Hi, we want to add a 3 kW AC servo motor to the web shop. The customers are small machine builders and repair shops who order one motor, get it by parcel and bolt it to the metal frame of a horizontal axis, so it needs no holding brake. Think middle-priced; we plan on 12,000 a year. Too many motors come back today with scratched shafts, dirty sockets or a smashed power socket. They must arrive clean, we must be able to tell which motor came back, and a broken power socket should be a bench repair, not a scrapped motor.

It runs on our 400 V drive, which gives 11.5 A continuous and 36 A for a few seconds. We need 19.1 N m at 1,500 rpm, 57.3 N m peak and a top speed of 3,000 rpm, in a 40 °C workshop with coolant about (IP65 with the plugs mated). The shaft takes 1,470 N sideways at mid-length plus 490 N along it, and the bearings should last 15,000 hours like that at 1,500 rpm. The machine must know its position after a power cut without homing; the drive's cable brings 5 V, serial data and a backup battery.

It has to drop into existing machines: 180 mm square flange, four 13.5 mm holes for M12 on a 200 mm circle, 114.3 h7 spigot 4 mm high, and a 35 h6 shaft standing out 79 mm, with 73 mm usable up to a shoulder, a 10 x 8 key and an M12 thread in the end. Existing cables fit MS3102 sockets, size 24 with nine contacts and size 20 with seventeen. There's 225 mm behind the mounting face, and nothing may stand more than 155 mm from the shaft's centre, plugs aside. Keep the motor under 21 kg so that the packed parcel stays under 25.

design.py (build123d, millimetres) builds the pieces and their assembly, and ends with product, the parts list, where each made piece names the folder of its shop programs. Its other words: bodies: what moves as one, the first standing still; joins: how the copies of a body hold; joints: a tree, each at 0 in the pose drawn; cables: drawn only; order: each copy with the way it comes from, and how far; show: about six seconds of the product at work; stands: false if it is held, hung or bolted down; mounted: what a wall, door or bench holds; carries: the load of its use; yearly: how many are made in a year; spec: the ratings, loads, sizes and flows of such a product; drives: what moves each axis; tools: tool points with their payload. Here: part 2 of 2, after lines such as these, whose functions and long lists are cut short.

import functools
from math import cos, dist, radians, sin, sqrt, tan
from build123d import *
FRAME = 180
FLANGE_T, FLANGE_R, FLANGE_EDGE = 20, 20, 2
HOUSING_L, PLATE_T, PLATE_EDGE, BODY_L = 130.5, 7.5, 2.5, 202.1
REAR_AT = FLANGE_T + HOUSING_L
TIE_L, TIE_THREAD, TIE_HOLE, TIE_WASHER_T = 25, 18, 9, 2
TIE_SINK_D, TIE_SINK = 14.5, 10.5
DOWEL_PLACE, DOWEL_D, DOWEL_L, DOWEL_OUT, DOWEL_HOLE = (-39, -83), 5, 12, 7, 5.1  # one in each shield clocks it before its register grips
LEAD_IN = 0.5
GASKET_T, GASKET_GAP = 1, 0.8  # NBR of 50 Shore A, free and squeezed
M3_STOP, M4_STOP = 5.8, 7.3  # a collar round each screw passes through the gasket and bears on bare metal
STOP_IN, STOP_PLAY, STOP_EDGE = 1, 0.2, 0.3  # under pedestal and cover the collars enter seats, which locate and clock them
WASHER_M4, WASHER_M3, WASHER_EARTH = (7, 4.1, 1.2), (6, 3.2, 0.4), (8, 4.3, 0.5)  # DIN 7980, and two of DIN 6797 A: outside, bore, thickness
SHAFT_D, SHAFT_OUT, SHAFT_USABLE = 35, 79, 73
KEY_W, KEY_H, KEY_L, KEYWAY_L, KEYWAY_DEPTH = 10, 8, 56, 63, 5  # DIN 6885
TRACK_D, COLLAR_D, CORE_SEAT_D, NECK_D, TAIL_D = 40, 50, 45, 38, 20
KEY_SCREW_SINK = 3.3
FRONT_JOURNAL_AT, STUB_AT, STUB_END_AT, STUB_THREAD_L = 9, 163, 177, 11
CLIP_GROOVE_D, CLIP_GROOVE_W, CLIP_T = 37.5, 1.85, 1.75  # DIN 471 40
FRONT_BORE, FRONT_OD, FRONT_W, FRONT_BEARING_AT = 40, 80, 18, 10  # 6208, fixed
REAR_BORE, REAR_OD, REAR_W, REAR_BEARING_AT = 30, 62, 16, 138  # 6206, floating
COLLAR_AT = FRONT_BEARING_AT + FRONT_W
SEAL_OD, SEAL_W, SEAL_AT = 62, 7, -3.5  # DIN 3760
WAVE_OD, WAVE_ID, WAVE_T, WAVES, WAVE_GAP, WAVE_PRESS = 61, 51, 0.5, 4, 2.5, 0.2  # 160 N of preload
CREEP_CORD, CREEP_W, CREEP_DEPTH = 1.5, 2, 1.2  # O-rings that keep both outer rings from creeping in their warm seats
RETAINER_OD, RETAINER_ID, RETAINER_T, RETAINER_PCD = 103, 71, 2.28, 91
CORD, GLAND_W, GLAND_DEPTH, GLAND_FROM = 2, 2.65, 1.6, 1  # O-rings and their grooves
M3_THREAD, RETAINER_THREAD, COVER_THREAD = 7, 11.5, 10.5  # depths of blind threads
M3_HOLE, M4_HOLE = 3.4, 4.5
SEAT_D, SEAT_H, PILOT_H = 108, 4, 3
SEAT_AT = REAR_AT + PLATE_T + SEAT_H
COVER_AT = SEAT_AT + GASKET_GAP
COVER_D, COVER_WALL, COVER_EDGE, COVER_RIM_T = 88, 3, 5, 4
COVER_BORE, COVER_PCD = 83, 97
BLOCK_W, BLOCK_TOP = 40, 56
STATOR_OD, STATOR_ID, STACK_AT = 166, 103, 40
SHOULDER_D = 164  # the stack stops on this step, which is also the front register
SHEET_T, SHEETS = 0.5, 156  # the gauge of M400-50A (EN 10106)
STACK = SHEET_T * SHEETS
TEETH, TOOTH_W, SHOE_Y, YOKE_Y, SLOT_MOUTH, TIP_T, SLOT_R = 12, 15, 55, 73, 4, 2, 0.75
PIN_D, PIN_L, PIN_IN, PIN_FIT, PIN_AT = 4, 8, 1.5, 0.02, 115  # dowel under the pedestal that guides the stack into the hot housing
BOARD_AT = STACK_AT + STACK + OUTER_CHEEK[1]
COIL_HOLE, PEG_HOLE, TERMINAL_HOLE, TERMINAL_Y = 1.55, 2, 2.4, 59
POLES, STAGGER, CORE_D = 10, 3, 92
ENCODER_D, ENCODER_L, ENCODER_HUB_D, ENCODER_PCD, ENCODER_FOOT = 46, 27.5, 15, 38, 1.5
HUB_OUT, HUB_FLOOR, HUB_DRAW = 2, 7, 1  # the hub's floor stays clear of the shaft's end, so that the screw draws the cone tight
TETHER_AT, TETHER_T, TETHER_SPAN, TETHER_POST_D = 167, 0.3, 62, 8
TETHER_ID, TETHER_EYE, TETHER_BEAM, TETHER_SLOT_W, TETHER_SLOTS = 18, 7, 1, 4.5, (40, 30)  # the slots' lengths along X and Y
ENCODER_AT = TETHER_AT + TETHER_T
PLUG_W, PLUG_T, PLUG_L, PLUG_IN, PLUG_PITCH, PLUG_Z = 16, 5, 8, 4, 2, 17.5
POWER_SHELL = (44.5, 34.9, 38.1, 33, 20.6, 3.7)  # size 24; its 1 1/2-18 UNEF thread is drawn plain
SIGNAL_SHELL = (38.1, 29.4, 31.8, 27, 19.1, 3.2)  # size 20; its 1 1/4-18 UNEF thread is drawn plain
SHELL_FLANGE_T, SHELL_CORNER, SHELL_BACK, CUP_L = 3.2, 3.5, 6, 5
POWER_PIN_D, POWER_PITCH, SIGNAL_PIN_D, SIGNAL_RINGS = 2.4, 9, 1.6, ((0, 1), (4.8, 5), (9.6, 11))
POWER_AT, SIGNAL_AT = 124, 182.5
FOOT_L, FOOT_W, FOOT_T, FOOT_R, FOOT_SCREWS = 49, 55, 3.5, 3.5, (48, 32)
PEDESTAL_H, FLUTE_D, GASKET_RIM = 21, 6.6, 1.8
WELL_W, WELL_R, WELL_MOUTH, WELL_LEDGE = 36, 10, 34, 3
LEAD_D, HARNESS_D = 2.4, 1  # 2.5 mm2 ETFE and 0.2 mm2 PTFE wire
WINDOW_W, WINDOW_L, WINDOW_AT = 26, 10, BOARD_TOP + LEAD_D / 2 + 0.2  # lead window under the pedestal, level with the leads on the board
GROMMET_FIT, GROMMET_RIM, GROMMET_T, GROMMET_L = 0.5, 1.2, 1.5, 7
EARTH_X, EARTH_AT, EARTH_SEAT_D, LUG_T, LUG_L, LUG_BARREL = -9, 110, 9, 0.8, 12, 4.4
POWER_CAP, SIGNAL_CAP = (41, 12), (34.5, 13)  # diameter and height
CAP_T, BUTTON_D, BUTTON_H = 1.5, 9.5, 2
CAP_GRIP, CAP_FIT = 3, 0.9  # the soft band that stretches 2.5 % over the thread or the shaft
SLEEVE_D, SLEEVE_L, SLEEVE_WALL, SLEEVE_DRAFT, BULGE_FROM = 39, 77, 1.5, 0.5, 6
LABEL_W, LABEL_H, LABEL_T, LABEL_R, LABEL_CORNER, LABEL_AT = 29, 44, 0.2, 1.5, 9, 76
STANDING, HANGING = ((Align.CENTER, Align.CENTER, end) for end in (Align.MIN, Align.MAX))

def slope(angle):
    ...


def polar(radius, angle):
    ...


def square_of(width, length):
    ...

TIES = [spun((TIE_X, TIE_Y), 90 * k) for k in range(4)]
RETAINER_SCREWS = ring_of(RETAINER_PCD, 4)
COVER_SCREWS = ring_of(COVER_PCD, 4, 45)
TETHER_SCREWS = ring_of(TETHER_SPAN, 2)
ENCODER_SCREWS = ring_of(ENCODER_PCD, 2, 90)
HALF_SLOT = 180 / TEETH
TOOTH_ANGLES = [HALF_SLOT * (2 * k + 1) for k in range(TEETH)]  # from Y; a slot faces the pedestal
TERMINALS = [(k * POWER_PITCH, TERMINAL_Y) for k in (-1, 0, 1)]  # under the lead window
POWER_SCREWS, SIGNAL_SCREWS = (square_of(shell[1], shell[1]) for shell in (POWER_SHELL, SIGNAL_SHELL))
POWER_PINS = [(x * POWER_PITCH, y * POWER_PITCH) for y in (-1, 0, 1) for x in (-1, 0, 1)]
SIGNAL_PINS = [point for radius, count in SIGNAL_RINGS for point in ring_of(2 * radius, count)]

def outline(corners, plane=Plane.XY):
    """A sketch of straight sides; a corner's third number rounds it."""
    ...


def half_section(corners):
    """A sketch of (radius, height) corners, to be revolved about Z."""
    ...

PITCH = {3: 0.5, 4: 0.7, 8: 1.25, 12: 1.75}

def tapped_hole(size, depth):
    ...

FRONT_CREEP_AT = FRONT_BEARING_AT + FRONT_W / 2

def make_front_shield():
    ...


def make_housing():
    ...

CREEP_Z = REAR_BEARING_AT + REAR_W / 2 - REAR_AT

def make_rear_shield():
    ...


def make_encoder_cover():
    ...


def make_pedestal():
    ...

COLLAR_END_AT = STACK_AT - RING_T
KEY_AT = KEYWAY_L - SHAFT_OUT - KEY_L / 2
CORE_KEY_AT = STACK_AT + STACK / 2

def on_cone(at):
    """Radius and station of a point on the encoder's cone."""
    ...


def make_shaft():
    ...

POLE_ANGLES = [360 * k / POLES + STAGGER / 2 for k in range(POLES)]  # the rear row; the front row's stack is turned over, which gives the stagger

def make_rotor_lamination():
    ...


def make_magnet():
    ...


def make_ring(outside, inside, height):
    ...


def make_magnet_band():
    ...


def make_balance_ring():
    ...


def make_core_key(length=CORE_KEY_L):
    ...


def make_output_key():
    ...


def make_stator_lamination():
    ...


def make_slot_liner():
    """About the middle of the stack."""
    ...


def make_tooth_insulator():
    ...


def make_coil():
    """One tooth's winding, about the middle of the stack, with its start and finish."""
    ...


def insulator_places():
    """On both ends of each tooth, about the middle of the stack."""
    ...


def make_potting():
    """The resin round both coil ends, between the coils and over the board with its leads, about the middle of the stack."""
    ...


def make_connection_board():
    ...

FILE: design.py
# ---------------------------------------------------------------- sheet pieces

def make_bearing_retainer():
    with BuildPart() as retainer:
        with BuildSketch():
            Circle(RETAINER_OD / 2)
            Circle(RETAINER_ID / 2, mode=Mode.SUBTRACT)
            with Locations(*RETAINER_SCREWS):
                Circle(M4_HOLE / 2, mode=Mode.SUBTRACT)
        extrude(amount=RETAINER_T)
    return retainer.part


def make_encoder_tether():
    """A cross flexure. Four slots leave a thin beam along each edge, screwed at its middle: two to the encoder, two to the shield.

    One pair bends in X (140 N/mm) and the other in Y (50 N/mm), and all bend along the shaft; against turning they work in tension (2,100 N m/rad).
    """
    across = TETHER_BEAM + TETHER_SLOT_W
    with BuildPart() as tether:
        with BuildSketch() as blank:
            RectangleRounded(TETHER_SPAN + TETHER_BEAM, ENCODER_PCD + TETHER_BEAM, 2)
            with GridLocations(0, ENCODER_PCD - across, 1, 2):
                RectangleRounded(TETHER_SLOTS[0], TETHER_SLOT_W, 1, mode=Mode.SUBTRACT)
            with GridLocations(TETHER_SPAN - across, 0, 2, 1):
                RectangleRounded(TETHER_SLOT_W, TETHER_SLOTS[1], 1, mode=Mode.SUBTRACT)
            with Locations(*TETHER_SCREWS, *ENCODER_SCREWS):
                Circle(TETHER_EYE / 2)
            fillet([corner for corner in blank.vertices() for eye in (*TETHER_SCREWS, *ENCODER_SCREWS)
                    if dist((corner.X, corner.Y), eye) < TETHER_EYE and min(abs(corner.X - eye[0]), abs(corner.Y - eye[1])) > 0.1], 0.6)
            Circle(TETHER_ID / 2, mode=Mode.SUBTRACT)
            with Locations(*TETHER_SCREWS, *ENCODER_SCREWS):
                Circle(M3_HOLE / 2, mode=Mode.SUBTRACT)
        extrude(amount=TETHER_T)
    return tether.part


def make_cover_gasket():
    with BuildPart() as gasket:
        with BuildSketch():
            Circle(SEAT_D / 2)
            Circle(COVER_BORE / 2 + 0.25, mode=Mode.SUBTRACT)
            with Locations(*COVER_SCREWS):
                Circle(M4_STOP / 2 + STOP_PLAY, mode=Mode.SUBTRACT)
        extrude(amount=GASKET_T)
    return gasket.part


def make_pedestal_gasket():
    with BuildPart() as gasket:
        with BuildSketch():
            RectangleRounded(FOOT_W + 2 * GASKET_RIM, FOOT_L + 2 * GASKET_RIM, FOOT_R + GASKET_RIM)
            RectangleRounded(WELL_W + 1.6, WELL_W + 1.6, WELL_R + 0.8, mode=Mode.SUBTRACT)
            with Locations(*square_of(*FOOT_SCREWS)):
                Circle(M3_STOP / 2 + STOP_PLAY, mode=Mode.SUBTRACT)
        extrude(amount=GASKET_T)
    return gasket.part


def make_receptacle_gasket(shell, rim):
    flange, spacing, _, back, *_ = shell
    with BuildPart() as gasket:
        with BuildSketch():
            RectangleRounded(flange + 2 * rim, flange + 2 * rim, SHELL_CORNER + rim)
            Circle(back / 2 + 0.5, mode=Mode.SUBTRACT)
            with Locations(*square_of(spacing, spacing)):
                Circle(M3_STOP / 2 + STOP_PLAY, mode=Mode.SUBTRACT)
        extrude(amount=GASKET_T)
    return gasket.part


def make_power_gasket():
    return make_receptacle_gasket(POWER_SHELL, GASKET_RIM)


def make_signal_gasket():
    return make_receptacle_gasket(SIGNAL_SHELL, 0.5)


def make_rating_label():
    corners = [(*corner, LABEL_CORNER if max(corner) < 0 else LABEL_R) for corner in square_of(LABEL_H, LABEL_W)]
    with BuildPart() as label:
        extrude(outline(corners), amount=LABEL_T)
    return label.part


# ---------------------------------------------------------------- mouldings

def make_cap(size, shell):
    """A dust cap; z = 0 lies on the receptacle's mouth."""
    (diameter, height), grip = size, (shell[2] - CAP_FIT) / 2
    radius, button, mouth = diameter / 2, BUTTON_D / 2, CAP_T - height
    with BuildPart() as cap:
        revolve(half_section([(0, CAP_T + BUTTON_H), (button - 0.2, CAP_T + BUTTON_H, 1.2), (button, CAP_T, 0.4), (radius - 1.2, CAP_T), (radius - 1.1, CAP_T - 0.4),
                              (radius - 0.2, CAP_T - 0.4, 0.5), (radius, mouth), (grip + 0.7, mouth), (grip + 0.35, mouth + 0.8), (grip, -CAP_GRIP), (grip, 0, 0.5),
                              (button - CAP_T, 0, 0.5), (button - CAP_T - 0.2, BUTTON_H, 0.5), (0, BUTTON_H)]), Axis.Z)
    return cap.part


def make_power_cap():
    return make_cap(POWER_CAP, POWER_SHELL)


def make_signal_cap():
    return make_cap(SIGNAL_CAP, SIGNAL_SHELL)


def make_lead_grommet():
    """Guides the three phase leads through the housing's window and dams the resin; z = 0 lies under its rim."""
    with BuildPart() as grommet:
        with BuildSketch():
            SlotOverall(WINDOW_W + GROMMET_FIT, WINDOW_L + GROMMET_FIT)
        extrude(amount=-GROMMET_L)
        chamfer(grommet.faces().sort_by(Axis.Z)[0].edges(), 2 * LEAD_IN)
        with BuildSketch():
            SlotOverall(WINDOW_W + 2 * GROMMET_RIM, WINDOW_L + 2 * GROMMET_RIM)
        extrude(amount=GROMMET_T)
        with GridLocations(POWER_PITCH, 0, len(TERMINALS), 1):
            Hole(LEAD_D / 2)
    return grommet.part


SLEEVE_AT = SHAFT_USABLE - SHAFT_OUT - SLEEVE_L


def make_shaft_sleeve():
    """Closed at z = 0; it stretches over the shaft's tip and the key's flanks."""
    lean = SLEEVE_L * slope(SLEEVE_DRAFT)
    mouth, grip, tip = SLEEVE_D / 2, (SHAFT_D - CAP_FIT) / 2, -SHAFT_OUT - SLEEVE_AT
    crest, channel = SHAFT_D / 2 + KEY_H - KEYWAY_DEPTH + 0.2 + lean, KEY_W - CAP_FIT + 2 * lean
    with BuildPart() as sleeve:
        revolve(half_section([(0, 0), (mouth - lean, 0, 2), (mouth, SLEEVE_L), (0, SLEEVE_L)]), Axis.Z)
        with BuildPart() as bulge:
            with BuildSketch(Plane.XY.offset(SLEEVE_L)):
                RectangleRounded(crest + SLEEVE_WALL, channel + 2 * SLEEVE_WALL, 3, align=(Align.MAX, Align.CENTER))
            extrude(amount=SLEEVE_L - BULGE_FROM, dir=(0, 0, -1), taper=SLEEVE_DRAFT)
            fillet(bulge.faces().sort_by(Axis.Z)[0].edges(), 2)
        revolve(half_section([(0, SLEEVE_WALL), (grip - 0.8, SLEEVE_WALL, 0.6), (grip - 0.7, tip), (grip, tip), (grip, tip + CAP_GRIP - 0.2),
                              (grip + lean, SLEEVE_L - 1), (grip + lean + 0.4, SLEEVE_L), (0, SLEEVE_L)]), Axis.Z, mode=Mode.SUBTRACT)
        with BuildSketch(Plane.XY.offset(SLEEVE_L)):
            RectangleRounded(crest, channel, 1, align=(Align.MAX, Align.CENTER))
        extrude(amount=SLEEVE_L - BULGE_FROM - SLEEVE_WALL - 1, dir=(0, 0, -1), taper=SLEEVE_DRAFT, mode=Mode.SUBTRACT)
    return sleeve.part


# ---------------------------------------------------------------- bought parts

def make_cap_screw(size, length):
    head, key = {3: (5.5, 2.5), 4: (7, 3), 8: (13, 6)}[size]
    with BuildPart() as screw:
        revolve(half_section([(0, -length), (size * 0.4, -length), (size / 2, size * 0.1 - length), (size / 2, 0), (head / 2, 0),
                              (head / 2, size, size * 0.12), (0, size)]), Axis.Z)
        with BuildSketch(Plane.XY.offset(size)):
            RegularPolygon(key / 2, 6, major_radius=False)
        extrude(amount=-0.55 * size, mode=Mode.SUBTRACT)
    return screw.part


def make_inner_ring(bore, outside, width):
    land, groove = bore / 2 + 0.3 * (outside - bore) / 2, 0.14 * (outside - bore)
    with BuildPart() as ring:
        revolve(half_section([(bore / 2, 0, 1), (land, 0), (land, width), (bore / 2, width, 1)]), Axis.Z)
        with Locations((0, 0, width / 2)):
            Torus((bore + outside) / 4, groove, mode=Mode.SUBTRACT)
    return ring.part


def make_outer_ring(bore, outside, width):
    """With its balls and both seals, drawn as one."""
    lip, land = bore / 2 + 0.3 * (outside - bore) / 2 + 0.05, outside / 2 - 0.25 * (outside - bore) / 2
    with BuildPart() as ring:
        revolve(half_section([(lip, 0.6), (land, 0.6), (land, 0), (outside / 2, 0, 1), (outside / 2, width, 1), (land, width), (land, width - 0.6),
                              (lip, width - 0.6), (lip, width - 2), (land - 0.5, width - 2), (land - 0.5, 2), (lip, 2)]), Axis.Z)
        with Locations((0, 0, width / 2)):
            with PolarLocations((bore + outside) / 4, 9):
                Sphere(0.14 * (outside - bore) - 0.02, rotation=(0, 90, 0))
    return ring.part


def make_lip_seal():
    track, case = TRACK_D / 2, SEAL_OD / 2
    with BuildPart() as seal:
        revolve(half_section([(track + 0.2, 0), (case, 0), (case, SEAL_W - 0.6), (case - 0.6, SEAL_W), (case - 4, SEAL_W), (case - 4, 2), (track + 3, 2),
                              (track + 3, SEAL_W - 1), (track + 1, SEAL_W - 1), (track - 0.3, SEAL_W - 2.2), (track + 1.2, 1.5)]), Axis.Z)
    return seal.part


def make_o_ring(middle, cord):
    """As it lies in the middle of its groove, pressing on both sides."""
    with BuildPart() as ring:
        Torus(middle / 2, cord / 2)
    return ring.part


def make_circlip():
    groove = CLIP_GROOVE_D / 2
    with BuildPart() as clip:
        with BuildSketch():
            with Locations((-0.9, 0)):
                Circle(groove + 3.5)
            with Locations((groove + 2, 0)):
                RectangleRounded(8, 14, 2.5)
            Circle(groove, mode=Mode.SUBTRACT)
            with Locations((groove, 0)):
                Rectangle(20, 2.5, mode=Mode.SUBTRACT)
            with Locations((groove + 3, 4), (groove + 3, -4)):
                Circle(2.5 / 2, mode=Mode.SUBTRACT)
        extrude(amount=CLIP_T)
    return clip.part


def make_wave_spring():
    """Drawn a little higher than its gap; z = 0 is the middle."""
    rise = (WAVE_GAP + WAVE_PRESS - WAVE_T) / 2
    with BuildPart() as spring:
        for wave in range(WAVES):
            for angle in [360 * (wave + k / 12) / WAVES for k in range(13)]:
                with BuildSketch(Plane.XZ.rotated((0, 0, angle))):
                    with Locations(((WAVE_OD + WAVE_ID) / 4, rise * sin(radians(WAVES * angle)))):
                        Rectangle((WAVE_OD - WAVE_ID) / 2, WAVE_T)
            loft()
    return spring.part


def make_encoder_body():
    bore = ENCODER_HUB_D / 2 + 0.05
    with BuildPart() as body:
        revolve(half_section([(bore, ENCODER_FOOT), (ENCODER_D / 2, ENCODER_FOOT), (ENCODER_D / 2, ENCODER_L, 2), (bore, ENCODER_L)]), Axis.Z)
        with Locations(*ENCODER_SCREWS):
            Cylinder(TETHER_EYE / 2, ENCODER_FOOT, align=STANDING)
        with Locations(*[Pos(*place) * Rot(180, 0, 0) for place in ENCODER_SCREWS]):
            add(tapped_hole(3, M3_THREAD), mode=Mode.SUBTRACT)
        # Keyed socket
        with BuildSketch(Plane((0, PLUG_IN - ENCODER_D / 2, PLUG_Z), (0, 0, 1), (0, -1, 0))):
            add(plug_section())
        extrude(amount=PLUG_L, mode=Mode.SUBTRACT)
    return body.part


def plug_section():
    with BuildSketch() as section:
        Rectangle(PLUG_W, PLUG_T)
        with Locations((0, PLUG_T / 2)):
            Rectangle(3, 2)
    return section.sketch


def make_encoder_plug():
    with BuildPart() as plug:
        extrude(plug_section(), amount=PLUG_L)
        chamfer(plug.faces().sort_by(Axis.Z)[0].edges(), 0.3)
    return plug.part


def make_encoder_hub():
    end, top = STUB_END_AT - ENCODER_AT, ENCODER_L - 2
    cone = [(on_cone(ENCODER_AT + z)[0], z) for z in (end + HUB_DRAW, LEAD_IN - HUB_OUT)]
    with BuildPart() as hub:
        revolve(half_section([(cone[1][0] + LEAD_IN, -HUB_OUT), (ENCODER_HUB_D / 2, -HUB_OUT), (ENCODER_HUB_D / 2, top), (4.2, top), (4.2, end + HUB_FLOOR),
                              (M4_HOLE / 2, end + HUB_FLOOR), (M4_HOLE / 2, end + HUB_DRAW), *cone]), Axis.Z)
    return hub.part


def make_receptacle(shell, pins, pin_d):
    """Shell and insert; z = 0 is the underside of the flange."""
    flange, spacing, barrel, back, length, hole = shell
    mouth = SHELL_FLANGE_T + length
    with BuildPart() as receptacle:
        with BuildSketch():
            RectangleRounded(flange, flange, SHELL_CORNER)
            with Locations(*square_of(spacing, spacing)):
                Circle(hole / 2, mode=Mode.SUBTRACT)
        extrude(amount=SHELL_FLANGE_T)
        revolve(half_section([(0, -SHELL_BACK), (back / 2, -SHELL_BACK), (back / 2, 1), (barrel / 2 + 1, 1), (barrel / 2 + 1, SHELL_FLANGE_T + 1),
                              (barrel / 2, SHELL_FLANGE_T + 1), (barrel / 2, mouth - LEAD_IN), (barrel / 2 - LEAD_IN, mouth), (barrel / 2 - 2.2, mouth),
                              (barrel / 2 - 2.2, SHELL_FLANGE_T + 1), (0, SHELL_FLANGE_T + 1)]), Axis.Z)
        # Polarising key
        with Locations((0, barrel / 2 - 2.5, SHELL_FLANGE_T)):
            Box(2.4, 2, length - 2, align=STANDING)
        with Locations(*pins):
            Hole(pin_d / 2)
    return receptacle.part


def make_contact(diameter):
    """A pin with its solder cup, where it sits in the receptacle."""
    pin, cup, end = diameter / 2, diameter * 0.8, -SHELL_BACK - CUP_L
    with BuildPart() as contact:
        revolve(half_section([(0, end + 3), (cup - 0.4, end + 3), (cup - 0.4, end), (cup, end), (cup, -SHELL_BACK), (pin, -SHELL_BACK),
                              (pin, SHELL_FLANGE_T + 11, pin * 0.8), (0, SHELL_FLANGE_T + 11)]), Axis.Z)
    return contact.part


def make_earth_lug():
    with BuildPart() as lug:
        with BuildSketch():
            Circle(4)
            Rectangle(LUG_L - 4, 3.5, align=(Align.MIN, Align.CENTER))
            Circle(4.3 / 2, mode=Mode.SUBTRACT)
        extrude(amount=LUG_T)
        with BuildSketch(Plane.YZ.offset(LUG_L)):
            with Locations((0, LUG_BARREL / 2 + 0.1)):
                Circle(LUG_BARREL / 2)
                Circle(LUG_BARREL / 2 - 0.8, mode=Mode.SUBTRACT)
        extrude(amount=-6)
    return lug.part


def make_dowel(diameter, length):
    with BuildPart() as dowel:
        Cylinder(diameter / 2, length, align=STANDING)
        chamfer(dowel.edges().filter_by(GeomType.CIRCLE), diameter / 10)
    return dowel.part


# ---------------------------------------------------------------- places

MOTOR = Plane((0, 0, FRAME / 2), (0, 0, 1), (1, 0, 0)).location
PEDESTAL_UP = FRAME / 2 + GASKET_GAP
POWER_UP = PEDESTAL_UP + PEDESTAL_H + GASKET_GAP
SIGNAL_UP = BLOCK_TOP + GASKET_GAP
SQUEEZE = (GASKET_T - GASKET_GAP) / 2
PLUG_AT = ENCODER_AT + PLUG_Z


def station(at, x=0, y=0):
    """A place on or beside the axis, looking rearward."""
    return MOTOR * Pos(x, y, at)


def facing_front(at, x=0, y=0):
    return station(at, x, y) * Rot(180, 0, 0)


def on_top(at, up, x=0, y=0):
    """A place on the connector side, looking outward."""
    return MOTOR * Pos(0, up, at) * Rot(-90, 0, 0) * Pos(x, y)


def in_keyway(at, diameter):
    return MOTOR * Plane((KEYWAY_DEPTH - diameter / 2, 0, at), (0, 0, 1), (-1, 0, 0)).location


if __name__ == "__main__":
    stack_middle = station(STACK_AT + STACK / 2)
    stator_lamination, rotor_lamination = make_stator_lamination(), make_rotor_lamination()
    liner, magnet, balance_ring = make_slot_liner(), make_magnet(), make_balance_ring()
    tie_screw, tie_washer = make_cap_screw(8, TIE_L), make_ring(12.7, 8.1, TIE_WASHER_T)
    m4_screw, m3_screw, tether_screw = make_cap_screw(4, 12), make_cap_screw(3, 10), make_cap_screw(3, 6)
    long_m4_screw, foot_screw, shield_dowel = make_cap_screw(4, 16), make_cap_screw(3, 12), make_dowel(DOWEL_D, DOWEL_L)
    m4_washer, m3_washer = make_ring(*WASHER_M4), make_ring(*WASHER_M3)
    m4_seats = [*[station(COLLAR_AT + RETAINER_T, *place) for place in RETAINER_SCREWS], *[station(COVER_AT + COVER_RIM_T, *place) for place in COVER_SCREWS]]
    m3_seats = [*[on_top(POWER_AT, PEDESTAL_UP + FOOT_T, *place) for place in square_of(*FOOT_SCREWS)],
                *[on_top(POWER_AT, POWER_UP + SHELL_FLANGE_T, *place) for place in POWER_SCREWS],
                *[on_top(SIGNAL_AT, SIGNAL_UP + SHELL_FLANGE_T, *place) for place in SIGNAL_SCREWS]]
    power_contact, signal_contact = make_contact(POWER_PIN_D), make_contact(SIGNAL_PIN_D)
    gland = GLAND_FROM + GLAND_W / 2
    assembly = Compound(children=[
        station(FLANGE_T) * make_housing(),  # Housing-1
        station(0) * make_front_shield(),  # Front shield-1
        station(REAR_AT) * make_rear_shield(),  # Rear shield-1
        station(COVER_AT) * make_encoder_cover(),  # Encoder cover-1
        on_top(POWER_AT, PEDESTAL_UP) * make_pedestal(),  # Pedestal-1
        *[station(STACK_AT + k * SHEET_T) * stator_lamination for k in range(SHEETS)],  # Stator lamination
        *[stack_middle * Rot(0, 0, angle - HALF_SLOT) * liner for angle in TOOTH_ANGLES],  # Slot liner
        *[stack_middle * place * make_tooth_insulator() for place in insulator_places()],  # Tooth insulator
        *[stack_middle * Rot(0, 0, angle) * make_coil() for angle in TOOTH_ANGLES],  # Coil
        stack_middle * make_potting(),  # Potting-1
        station(BOARD_AT) * make_connection_board(),  # Connection board-1
        on_top(PIN_AT, STATOR_OD / 2 - PIN_IN) * make_dowel(PIN_D, PIN_L),  # Stator dowel-1
        *[station(at, *DOWEL_PLACE) * shield_dowel for at in (FLANGE_T + DOWEL_OUT - DOWEL_L, REAR_AT - DOWEL_OUT)],  # Shield dowel
        station(0) * make_shaft(),  # Shaft-1
        in_keyway(KEY_AT, SHAFT_D) * make_output_key(),  # Output key-1
        in_keyway(KEY_AT, SHAFT_D) * Pos(0, 0, KEY_H - KEY_SCREW_SINK) * m3_screw,  # Key screw-1
        in_keyway(CORE_KEY_AT, CORE_SEAT_D) * make_core_key(),  # Core key-1
        *[facing_front(STACK_AT + (k + 1) * SHEET_T) * rotor_lamination for k in range(SHEETS // 2)],  # Rotor lamination
        *[station(STACK_AT + k * SHEET_T) * rotor_lamination for k in range(SHEETS // 2, SHEETS)],  # Rotor lamination
        *[station(STACK_AT) * Rot(0, 0, angle - STAGGER) * magnet for angle in POLE_ANGLES],  # Magnet
        *[stack_middle * Rot(0, 0, angle) * magnet for angle in POLE_ANGLES],  # Magnet
        station(STACK_AT) * make_magnet_band(),  # Magnet band-1
        *[station(at) * balance_ring for at in (COLLAR_END_AT, STACK_AT + STACK)],  # Balance ring
        station(FRONT_BEARING_AT) * make_outer_ring(FRONT_BORE, FRONT_OD, FRONT_W),  # Front bearing outer ring-1
        station(FRONT_BEARING_AT) * make_inner_ring(FRONT_BORE, FRONT_OD, FRONT_W),  # Front bearing inner ring-1
        station(REAR_BEARING_AT) * make_outer_ring(REAR_BORE, REAR_OD, REAR_W),  # Rear bearing outer ring-1
        station(REAR_BEARING_AT) * make_inner_ring(REAR_BORE, REAR_OD, REAR_W),  # Rear bearing inner ring-1
        station(COLLAR_AT) * make_bearing_retainer(),  # Bearing retainer-1
        *[seat * m4_washer for seat in m4_seats],  # Lock washer
        *[seat * Pos(0, 0, WASHER_M4[2]) * m4_screw for seat in m4_seats[:4]],  # Retainer screw
        station(FRONT_BEARING_AT - CLIP_T) * make_circlip(),  # Circlip-1
        station(REAR_BEARING_AT + REAR_W + WAVE_GAP / 2) * make_wave_spring(),  # Wave spring-1
        station(SEAL_AT) * make_lip_seal(),  # Lip seal-1
        station(FLANGE_T + gland) * make_o_ring(SHOULDER_D - GLAND_DEPTH, CORD),  # Front O-ring-1
        station(REAR_AT - gland) * make_o_ring(STATOR_OD - GLAND_DEPTH, CORD),  # Rear O-ring-1
        station(REAR_AT + CREEP_Z) * make_o_ring(REAR_OD + CREEP_DEPTH, CREEP_CORD),  # Bearing O-ring-1
        station(FRONT_CREEP_AT) * make_o_ring(FRONT_OD + CREEP_DEPTH, CREEP_CORD),  # Front bearing O-ring-1
        *[facing_front(TIE_SINK, *place) * tie_washer for place in TIES],  # Spring washer
        *[station(REAR_AT + PLATE_T, *place) * tie_washer for place in TIES],  # Spring washer
        *[facing_front(TIE_SINK - TIE_WASHER_T, *place) * tie_screw for place in TIES],  # Shield screw
        *[station(REAR_AT + PLATE_T + TIE_WASHER_T, *place) * tie_screw for place in TIES],  # Shield screw
        station(ENCODER_AT) * make_encoder_body(),  # Encoder body-1
        station(ENCODER_AT) * make_encoder_hub(),  # Encoder hub-1
        station(STUB_END_AT + HUB_FLOOR) * long_m4_screw,  # Encoder screw-1
        station(TETHER_AT) * make_encoder_tether(),  # Encoder tether-1
        *[facing_front(TETHER_AT, *place) * tether_screw for place in ENCODER_SCREWS],  # Tether screw
        *[station(ENCODER_AT, *place) * tether_screw for place in TETHER_SCREWS],  # Tether screw
        MOTOR * Plane((0, PLUG_IN - ENCODER_D / 2, PLUG_AT), (0, 0, 1), (0, -1, 0)).location * make_encoder_plug(),  # Encoder plug-1
        station(SEAT_AT - SQUEEZE) * make_cover_gasket(),  # Cover gasket-1
        *[seat * Pos(0, 0, WASHER_M4[2]) * long_m4_screw for seat in m4_seats[4:]],  # Cover screw
        on_top(SIGNAL_AT, BLOCK_TOP - SQUEEZE) * make_signal_gasket(),  # Signal gasket-1
        on_top(SIGNAL_AT, SIGNAL_UP) * make_receptacle(SIGNAL_SHELL, SIGNAL_PINS, SIGNAL_PIN_D),  # Signal receptacle-1
        *[on_top(SIGNAL_AT, SIGNAL_UP, *place) * signal_contact for place in SIGNAL_PINS],  # Signal contact
        on_top(POWER_AT, FRAME / 2 - SQUEEZE) * make_pedestal_gasket(),  # Pedestal gasket-1
        on_top(POWER_AT, POWER_UP - GASKET_GAP - SQUEEZE) * make_power_gasket(),  # Power gasket-1
        on_top(POWER_AT, POWER_UP) * make_receptacle(POWER_SHELL, POWER_PINS, POWER_PIN_D),  # Power receptacle-1
        *[on_top(POWER_AT, POWER_UP, *place) * power_contact for place in POWER_PINS],  # Power contact
        *[seat * m3_washer for seat in m3_seats],  # Toothed washer
        *[seat * Pos(0, 0, WASHER_M3[2]) * foot_screw for seat in m3_seats[:4]],  # Foot screw
        *[seat * Pos(0, 0, WASHER_M3[2]) * m3_screw for seat in m3_seats[4:]],  # Connector screw
        on_top(WINDOW_AT, FRAME / 2) * make_lead_grommet(),  # Lead grommet-1
        on_top(EARTH_AT, FRAME / 2 - WASHER_EARTH[2], EARTH_X) * make_ring(*WASHER_EARTH),  # Earth contact washer-1
        on_top(EARTH_AT, FRAME / 2, EARTH_X) * make_earth_lug(),  # Earth lug-1
        on_top(EARTH_AT, FRAME / 2 + LUG_T, EARTH_X) * m4_washer,  # Earth washer-1
        on_top(EARTH_AT, FRAME / 2 + LUG_T + WASHER_M4[2], EARTH_X) * make_cap_screw(4, 8),  # Earth screw-1
        on_top(POWER_AT, POWER_UP + SHELL_FLANGE_T + POWER_SHELL[4]) * make_power_cap(),  # Power cap-1
        on_top(SIGNAL_AT, SIGNAL_UP + SHELL_FLANGE_T + SIGNAL_SHELL[4]) * make_signal_cap(),  # Signal cap-1
        station(SLEEVE_AT) * make_shaft_sleeve(),  # Shaft sleeve-1
        on_top(LABEL_AT, FRAME / 2) * make_rating_label(),  # Rating label-1
    ])


# ---------------------------------------------------------------- wiring

HARNESS_R = 33
# Loops of 72 and 77 mm in the pedestal's well let the receptacle be soldered 50 mm above it: across, rearward from its middle, up from the housing
PHASE_LOOP = [(2, 10, 8), (4.5, 7, 10), (8, 0.5, 10), (4.5, -10, 10), (-4.5, -11, 7), (-8.5, -2.5, 2.5), (-4.5, 6, 3)]
EARTH_LOOP = [(6, -9.5, 4.5), (1, -7.5, 1.5), (-3.5, 1, 2), (3.5, 9.5, 3.5), (15.5, 3.5, 2.5), (16.5, -5.5, 2), (11.5, -12.5, 1.5)]
POWER_CUPS, SIGNAL_CUPS = (up - SHELL_BACK - CUP_L for up in (POWER_UP, SIGNAL_UP))
FRONT, REAR, OUT, IN, UP, DOWN = [-1, 0, 0], [1, 0, 0], [0, -1, 0], [0, 1, 0], [0, 0, 1], [0, 0, -1]


def point(x, y, at):
    """A point of the motor in the product's frame."""
    return [round(at, 2), round(-y, 2), round(FRAME / 2 + x, 2)]


def outward(angle):
    x, y = polar(1, angle)
    return [0, round(-y, 4), round(x, 4)]


def wire(diameter, colour, *way):
    return {"d": diameter, "finish": f"{colour} plastic", "through": [["stator", place, heading] for place, heading in way]}


def through_well(start, loop, end, x=0):
    """A loop's points, each with the heading of the arc through its neighbours."""
    places = [start, *[point(x + across, FRAME / 2 + up, POWER_AT + back) for across, back, up in loop], end]
    chords = [Vector(b) - Vector(a) for a, b in zip(places, places[1:])]
    return [(place, [round(v, 3) for v in (a / a.dot(a) + b / b.dot(b)).normalized()]) for place, a, b in zip(places[1:], chords, chords[1:])]


def phase_lead(x, colour):
    """Its stripped end is bent into the board; it lies in the resin as far as the grommet, and loops through the well to its cup."""
    rim, cup = point(x, FRAME / 2 + GROMMET_T, WINDOW_AT), point(x, POWER_CUPS, POWER_AT + POWER_PITCH)
    return wire(LEAD_D, colour, (point(x, TERMINAL_Y, WINDOW_AT), OUT), (rim, OUT), *through_well(rim, PHASE_LOOP, cup, x), (cup, OUT))


def earth_lead():
    """From its cup to the lug; it has the longest loop, and is the last to come taut."""
    cup, lug = point(POWER_PITCH, POWER_CUPS, POWER_AT - POWER_PITCH), point(EARTH_X + LUG_L, FRAME / 2 + LUG_BARREL / 2 + 0.1, EARTH_AT)
    return wire(LEAD_D, "#5aa832", (cup, IN), *through_well(cup, EARTH_LOOP, lug), (lug, DOWN))


def harness_wire(number, pin, colour):
    """From the plug half way round the encoder, which is the slack for closing the cover, to its cup."""
    plug_at, cup_at, plug_end = PLUG_AT + (number - 3) * PLUG_PITCH, SIGNAL_AT - pin[1], PLUG_IN - PLUG_L - ENCODER_D / 2
    return wire(HARNESS_D, colour, (point(0, plug_end, plug_at), IN), (point(6, -HARNESS_R, plug_at), UP), (point(HARNESS_R, -4, (plug_at + cup_at) / 2), OUT),
                (point(pin[0] + 10, HARNESS_R - 5, cup_at), [0, -0.3, -1]), (point(pin[0], SIGNAL_CUPS - 5, cup_at), OUT), (point(pin[0], SIGNAL_CUPS, cup_at), OUT))


HARNESS_PINS = [SIGNAL_PINS[k] for k in (9, 10, 2, 6, 5, 13, 14)]


def copies(name, last, first=1):
    return [f"{name}-{k}" for k in range(first, last + 1)]


def put(names, way=None, travel=30, **more):
    step = {"put": [names] if isinstance(names, str) else names, **more}
    return {**step, "from": way, "travel": travel} if way else step


def stacked(sheets):
    """The die's last station presses each sheet onto the one before."""
    return [put(sheets[0]), *[put(sheet, REAR, 2) for sheet in sheets[1:]]]


def made(folder, material, finish, **more):
    return {"folder": folder, "material": material, "finish": finish, **more}


def bought(name, material, finish, grams, **more):
    return {"bought": name, "material": material, "finish": finish, "grams": grams, **more}


def threads(size, depth, mouths, way):
    return [{"male": False, "d": size, "pitch": PITCH[size], "from": list(mouth), "to": [m + depth * w for m, w in zip(mouth, way)]} for mouth in mouths]


PAINT, CAP_BLACK, GASKET_GREY = "#11161e paint", "#14181f plastic", "#9a9da3 rubber"
FRONT_BEARING, REAR_BEARING = "ball bearing 6208-2RS C3 40x80x18", "ball bearing 6206-2RS 30x62x16"
ENCODER = "absolute optical encoder, 24 bit, 5 V 0.6 W, RS-485, 46 mm, blind hollow shaft with 1:10 taper"
POWER_RECEPTACLE, SIGNAL_RECEPTACLE = "receptacle MS3102A24-11P, 9 contacts, 500 V 41 A", "receptacle MS3102A20-29P, 17 contacts, 13 A"
STATOR_SHEETS, ROTOR_SHEETS = copies("Stator lamination", SHEETS), copies("Rotor lamination", SHEETS)
ROTOR_STACKS = {"front rotor stack": ROTOR_SHEETS[:SHEETS // 2], "rear rotor stack": ROTOR_SHEETS[SHEETS // 2:]}
COILS, MAGNETS = copies("Coil", TEETH), copies("Magnet", 2 * POLES)
POWER_UNIT = ["Power receptacle-1", *copies("Power contact", len(POWER_PINS))]
SIGNAL_UNIT = ["Signal receptacle-1", *copies("Signal contact", len(SIGNAL_PINS))]

product = {
    "name": "AC servo motor 3 kW, 180 mm flange",
    "yearly": 12000,
    "pieces": {
        "Housing": made("housing", "aluminium 6063-T6", PAINT),
        "Front shield": made("front_shield", "aluminium A356", PAINT),
        "Rear shield": made("rear_shield", "aluminium A380", PAINT),
        "Encoder cover": made("encoder_cover", "aluminium A380", PAINT),
        "Pedestal": made("pedestal", "aluminium A380", PAINT),
        "Shaft": made("shaft", "steel C45", "steel"),

        "Stator lamination": made("stator_lamination", "electrical steel M400-50A", "steel"),
        "Rotor lamination": made("rotor_lamination", "electrical steel M400-50A", "steel"),
        "Tooth insulator": made("tooth_insulator", "PBT-GF30 V0", "#e4d7b4 plastic"),
        "Connection board": made("connection_board", "FR4", "green plastic"),
        "Balance ring": made("balance_ring", "aluminium 5052-H32", "aluminium"),
        "Bearing retainer": made("bearing_retainer", "structural steel S355", "zinc steel"),
        "Encoder tether": made("encoder_tether", "stainless spring steel 301", "stainless steel"),
        "Cover gasket": made("cover_gasket", "rubber NBR", GASKET_GREY),
        "Pedestal gasket": made("pedestal_gasket", "rubber NBR", GASKET_GREY),
        "Power gasket": made("power_gasket", "rubber NBR", GASKET_GREY),
        "Signal gasket": made("signal_gasket", "rubber NBR", GASKET_GREY),
        "Lead grommet": made("lead_grommet", "silicone", "black rubber"),
        "Power cap": made("power_cap", "TPE", CAP_BLACK),
        "Signal cap": made("signal_cap", "TPE", CAP_BLACK),
        "Shaft sleeve": made("shaft_sleeve", "TPE", "#f2ea1c plastic"),
        "Rating label": made("rating_label", "PET", "#d9e3f1 plastic"),
        "Coil": bought("enamelled copper wire 1.18 mm, grade 2, class H, 12.7 m", "copper", "copper", 125),  # 56 turns wound on the tooth, drawn as one body
        "Slot liner": bought("aramid insulating paper 0.25 mm, class H, creased slot cell", "aramid paper", "#f1ecdc plastic", 1.4),  # potted in for the motor's life
        "Potting": bought("epoxy potting resin, class F", "epoxy resin", "clear", 460),
        "Magnet": bought("NdFeB N45UH arc magnet 26 x 39 x 4.5, nickel plated", "NdFeB", "nickel", 28),
        "Magnet band": bought("glass-fibre banding tape with epoxy, 0.3 mm", "glass fibre", "#d8d2a8 plastic", 14),
        "Front bearing outer ring": bought(FRONT_BEARING, "bearing steel 100Cr6", "steel", 255),
        "Front bearing inner ring": bought(FRONT_BEARING, "bearing steel 100Cr6", "steel", 112),
        "Rear bearing outer ring": bought(REAR_BEARING, "bearing steel 100Cr6", "steel", 138),
        "Rear bearing inner ring": bought(REAR_BEARING, "bearing steel 100Cr6", "steel", 62),
        "Output key": bought("parallel key DIN 6885 C 10x8x56", "steel C45", "steel", 34),
        "Core key": bought("parallel key DIN 6885 A 10x8x70", "steel C45", "steel", 42),
        "Circlip": bought("circlip DIN 471 40x1.75", "spring steel", "blackened steel", 6, flexible=True),
        "Wave spring": bought("wave spring washer 61x51x0.5, 4 waves, free height 4.2", "spring steel", "blackened steel", 3, flexible=True),
        "Lip seal": bought("radial shaft seal DIN 3760 AS 40x62x7", "rubber NBR", "black rubber", 22),
        "Front O-ring": {"bought": "ORING 160x2", "material": "rubber NBR"},
        "Rear O-ring": {"bought": "ORING 162x2", "material": "rubber NBR"},
        "Bearing O-ring": {"bought": "ORING 62x1.5", "material": "rubber NBR"},
        "Front bearing O-ring": {"bought": "ORING 80x1.5", "material": "rubber NBR"},
        "Stator dowel": {"bought": "ISO2338 4x8"},
        "Shield dowel": {"bought": "ISO2338 5x12"},
        "Shield screw": {"bought": "ISO4762 M8x25", "finish": "blackened steel"},
        "Spring washer": bought("spring washer DIN 7980 M8", "spring steel", "blackened steel", 1.2),  # drawn as a plain ring
        "Lock washer": bought("spring washer DIN 7980 M4", "spring steel", "blackened steel", 0.2),  # drawn as a plain ring
        "Toothed washer": bought("toothed lock washer DIN 6797 A 3.2", "spring steel", "blackened steel", 0.05),  # drawn as a plain ring
        "Retainer screw": {"bought": "ISO4762 M4x12"},
        "Cover screw": {"bought": "ISO4762 M4x16", "finish": "blackened steel"},
        "Foot screw": {"bought": "ISO4762 M3x12", "finish": "blackened steel"},
        "Connector screw": {"bought": "ISO4762 M3x10", "finish": "blackened steel"},
        "Key screw": {"bought": "ISO4762 M3x10"},  # with a thread-locking patch
        "Tether screw": {"bought": "ISO4762 M3x6"},  # with a thread-locking patch
        "Encoder screw": {"bought": "ISO4762 M4x16"},  # with a thread-locking patch
        "Earth screw": {"bought": "ISO4762 M4x8"},
        "Earth washer": bought("spring washer DIN 7980 M4", "spring steel", "zinc steel", 0.2),  # drawn as a plain ring
        "Earth contact washer": bought("toothed lock washer DIN 6797 A 4.3", "spring steel", "zinc steel", 0.1),  # drawn as a plain ring
        "Earth lug": bought("crimp ring terminal DIN 46234 4-2.5", "copper", "tin", 0.8),
        "Encoder body": bought(ENCODER, "aluminium 6061-T6", "#30343a plastic", 85, threads=threads(3, M3_THREAD, [(*place, 0) for place in ENCODER_SCREWS], UP)),
        "Encoder hub": bought(ENCODER, "stainless steel 303", "steel", 26),
        "Encoder plug": bought("keyed crimp plug, 7 way, 2 mm pitch", "PA6", "white plastic", 1),
        "Power receptacle": bought(POWER_RECEPTACLE, "aluminium A380", PAINT, 42),
        "Power contact": bought(POWER_RECEPTACLE, "brass C360", "brass", 1.2),
        "Signal receptacle": bought(SIGNAL_RECEPTACLE, "aluminium A380", PAINT, 28),
        "Signal contact": bought(SIGNAL_RECEPTACLE, "brass C360", "brass", 0.5),
    },
    "bodies": {
        "stator": ["Housing-1"],
        "rotor": ["Shaft-1", "Output key-1", "Key screw-1", "Core key-1", *ROTOR_SHEETS, *MAGNETS, "Magnet band-1", *copies("Balance ring", 2), "Front bearing inner ring-1",
                  "Rear bearing inner ring-1", "Circlip-1", "Encoder hub-1", "Encoder screw-1", "Shaft sleeve-1"],
    },
    "joins": [
        *[[sheet, "Housing-1", "press"] for sheet in STATOR_SHEETS],  # shrunk in as one stack; at 90 C the fit still carries over ten times the peak torque
        *[[*pair, "press"] for stack in (STATOR_SHEETS, *ROTOR_STACKS.values()) for pair in zip(stack, stack[1:])],  # each sheet's pegs in the next one's pits
        *[[sheet, "Shaft-1", "press"] for sheet in ROTOR_SHEETS],
        *[[name, "Potting-1", "glue"] for name in (*COILS, *copies("Tooth insulator", 2 * TEETH), "Connection board-1")],
        *[[coil, "Connection board-1", "solder"] for coil in COILS],
        *[[magnet, ROTOR_SHEETS[0 if k < POLES else -1], "glue"] for k, magnet in enumerate(MAGNETS)],  # each is glued to every sheet under it
        ["Magnet band-1", "Magnet-1", "tie"],  # wound wet over all the magnets and cured
        ["Potting-1", "Housing-1", "glue"],
        ["Stator dowel-1", "Housing-1", "press"], ["Lead grommet-1", "Housing-1", "press"],
        ["Shield dowel-1", "Front shield-1", "press"], ["Shield dowel-2", "Rear shield-1", "press"],
        *[[name, "Shaft-1", "press"] for name in ("Balance ring-1", "Balance ring-2", "Front bearing inner ring-1", "Rear bearing inner ring-1", "Shaft sleeve-1")],
        ["Front shield-1", "Housing-1", "press"], ["Rear shield-1", "Housing-1", "press"],  # transition fits that only centre; the M8 screws hold
        ["Front bearing outer ring-1", "Front shield-1", "press"],  # a transition fit; the retainer holds the ring
        ["Bearing O-ring-1", "Rear bearing outer ring-1", "press"],  # it grips against creep and lets the ring slide along the axis
        ["Front bearing O-ring-1", "Front bearing outer ring-1", "press"],
        ["Encoder hub-1", "Shaft-1", "press"],  # the screw draws the self-locking cone tight
        ["Lip seal-1", "Front shield-1", "press"],  # drawn without its 0.25 oversize
        ["Encoder plug-1", "Encoder body-1", "press"],  # held by the socket's latch
        ["Power cap-1", "Power receptacle-1", "press"], ["Signal cap-1", "Signal receptacle-1", "press"], ["Rating label-1", "Housing-1", "glue"],
    ],
    "joints": [{"name": "shaft", "type": "hinge", "on": "stator", "moves": "rotor", "at": point(0, 0, 0), "axis": REAR}],
    "drives": [{"joint": "shaft", "by": ["Coil-1", "Magnet-1"], "rated": 19.1, "peak": 57.3, "speed": 18000, "brake": False}],
    "tools": [{"on": "Shaft-1", "at": point(0, 0, -SHAFT_OUT / 2), "payload_kg": 150}],
    "carries": [{"on": ["Shaft-1"], "newtons": 1470}],
    "stands": False,
    "mounted": ["Front shield-1"],
    # Motor rail: 400 V class, three phases from the drive in its cabinet, 11.5 A rated and 36 A peak for seconds.
    #   Power receptacle > three 2.5 mm2 leads, looped in the pedestal and potted from the grommet on > connection board > 12 coils, two parallel pairs a phase, in star.
    # Earth: power receptacle > 2.5 mm2 lead > ring lug on its own screw, on a toothed washer in a bare spot face of the housing.
    #   Shields, pedestal and cover bear on bare seam faces and collars; toothed washers bond both receptacle shells.
    # Encoder rail: 5 V 0.12 A from the drive, and 3.6 V from the battery in the drive's cable.
    #   Signal receptacle > seven wires (5 V, 0 V, data pair, battery pair, shield) > keyed plug on the encoder.
    # There is no brake or fan; the drive carries the fuses, the overload protection and the stop circuit (safe torque off).
    "cables": [
        *[phase_lead(x, colour) for (x, _), colour in zip(TERMINALS, ("red", "white", "black"))],
        earth_lead(),
        *[harness_wire(k, pin, colour) for k, (pin, colour) in enumerate(zip(HARNESS_PINS, ("red", "black", "blue", "purple", "brown", "grey", "green")))],
    ],
    "order": [
        {"group": "wound stator", "steps": [
            *stacked(STATOR_SHEETS),
            put(copies("Tooth insulator", TEETH), FRONT, 10),
            put(copies("Tooth insulator", 2 * TEETH, TEETH + 1), REAR, 10),
            put(copies("Slot liner", TEETH), REAR, 105),
            put(COILS, in_place="wound"),
            put("Connection board-1", REAR, 10),
        ]},
        put("Housing-1"),
        put("Stator dowel-1", OUT, 15),
        put("@wound stator", REAR, 135),  # into the housing at 150 C, its notch sliding along the dowel
        put("Lead grommet-1", OUT, 15),
        put("Potting-1", in_place="poured"),  # under vacuum, round a mandrel
        *[{"group": name, "steps": stacked(sheets)} for name, sheets in ROTOR_STACKS.items()],
        {"group": "rotor", "steps": [
            put("Shaft-1"),
            put("Balance ring-1", REAR, 145),
            put("Core key-1", DOWN, 15),
            *[put(f"@{name}", REAR, 140) for name in ROTOR_STACKS],
            put("Balance ring-2", REAR, 65),
            *[put(magnet, outward(POLE_ANGLES[k % POLES] - (k < POLES) * STAGGER), 15) for k, magnet in enumerate(MAGNETS)],
            put("Magnet band-1", in_place="wound"),
            put(["Rear bearing inner ring-1", "Rear bearing outer ring-1"], REAR, 45),
        ]},
        {"group": "front end", "steps": [
            put("Front shield-1"),
            put("Shield dowel-1", REAR, 15),
            put("Front bearing O-ring-1", REAR, 15),
            put(["Front bearing inner ring-1", "Front bearing outer ring-1"], REAR, 25),
            put("Bearing retainer-1", REAR, 10),
            put(copies("Lock washer", 4), REAR, 10),
            put(copies("Retainer screw", 4), REAR, 20),
            put("Front O-ring-1", REAR, 15),
            put("@rotor", REAR, 120),
            put("Circlip-1", FRONT, 95),
        ]},
        put("@front end", FRONT, 165),
        put(copies("Spring washer", 4), FRONT, 15),
        put(copies("Shield screw", 4), FRONT, 40),
        {"group": "rear end", "steps": [put("Rear shield-1"), put("Shield dowel-2", FRONT, 15), put("Rear O-ring-1", FRONT, 20),
                                        put("Wave spring-1", FRONT, 25), put("Bearing O-ring-1", FRONT, 15)]},
        put("@rear end", REAR, 45),
        put(copies("Spring washer", 8, 5), REAR, 35),
        put(copies("Shield screw", 8, 5), REAR, 55),
        put("Lip seal-1", FRONT, 90),
        put("Earth contact washer-1", OUT, 10),
        put("Earth lug-1", OUT, 10),
        put("Earth washer-1", OUT, 10),
        put("Earth screw-1", OUT, 15),
        put("Pedestal gasket-1", OUT, 15),
        put("Pedestal-1", OUT, 15),
        put(copies("Toothed washer", 4), OUT, 25),
        put(copies("Foot screw", 4), OUT, 35),
        put("Power gasket-1", OUT, 10),
        put(POWER_UNIT, OUT, 20),  # soldered above the pedestal; the leads then curl into the well
        put(copies("Toothed washer", 8, 5), OUT, 25),
        put(copies("Connector screw", 4), OUT, 35),
        {"group": "encoder", "steps": [put(["Encoder body-1", "Encoder hub-1"]), put("Encoder tether-1", FRONT, 10), put(copies("Tether screw", 2), FRONT, 12)]},
        put("@encoder", REAR, 25),
        put("Encoder screw-1", REAR, 30),
        put(copies("Tether screw", 4, 3), REAR, 35),
        put("Encoder plug-1", IN, 10),
        put("Cover gasket-1", REAR, 40),
        {"group": "cover", "steps": [put("Encoder cover-1"), put("Signal gasket-1", OUT, 10), put(SIGNAL_UNIT, OUT, 20),
                                     put(copies("Toothed washer", 12, 9), OUT, 25), put(copies("Connector screw", 8, 5), OUT, 35)]},
        put("@cover", REAR, 40),
        put(copies("Lock washer", 8, 5), REAR, 40),
        put(copies("Cover screw", 4), REAR, 50),
        put("Rating label-1", OUT, 10),
        put("Output key-1", DOWN, 15),
        put("Key screw-1", DOWN, 15),
        put("Shaft sleeve-1", FRONT, 80),
        put(["Power cap-1", "Signal cap-1"], OUT, 20),
    ],
    "show": [{"move": {"shaft": 90}, "seconds": 0.7}, {"move": {"shaft": 180}, "seconds": 0.7}, {"move": {"shaft": -180}, "seconds": 1.4},
             {"move": {"shaft": 1080}, "seconds": 3.2, "steady": True}],
    "spec": {
        "grams": 18500, "volts": 400, "watts": 3000, "ip": 65,  # sealed with its plugs mated
        "size": [BODY_L - SLEEVE_AT, None, FRAME],
        "mates": [["Front shield-1", "PCD 200"], ["Shaft-1", "M12"]],
        "loads": [{"joint": "shaft", "newton_metres": 57.3}, {"on": "Shaft-1", "newtons": 490, "way": REAR, "at": point(0, 0, -SHAFT_OUT)}],
    },
}
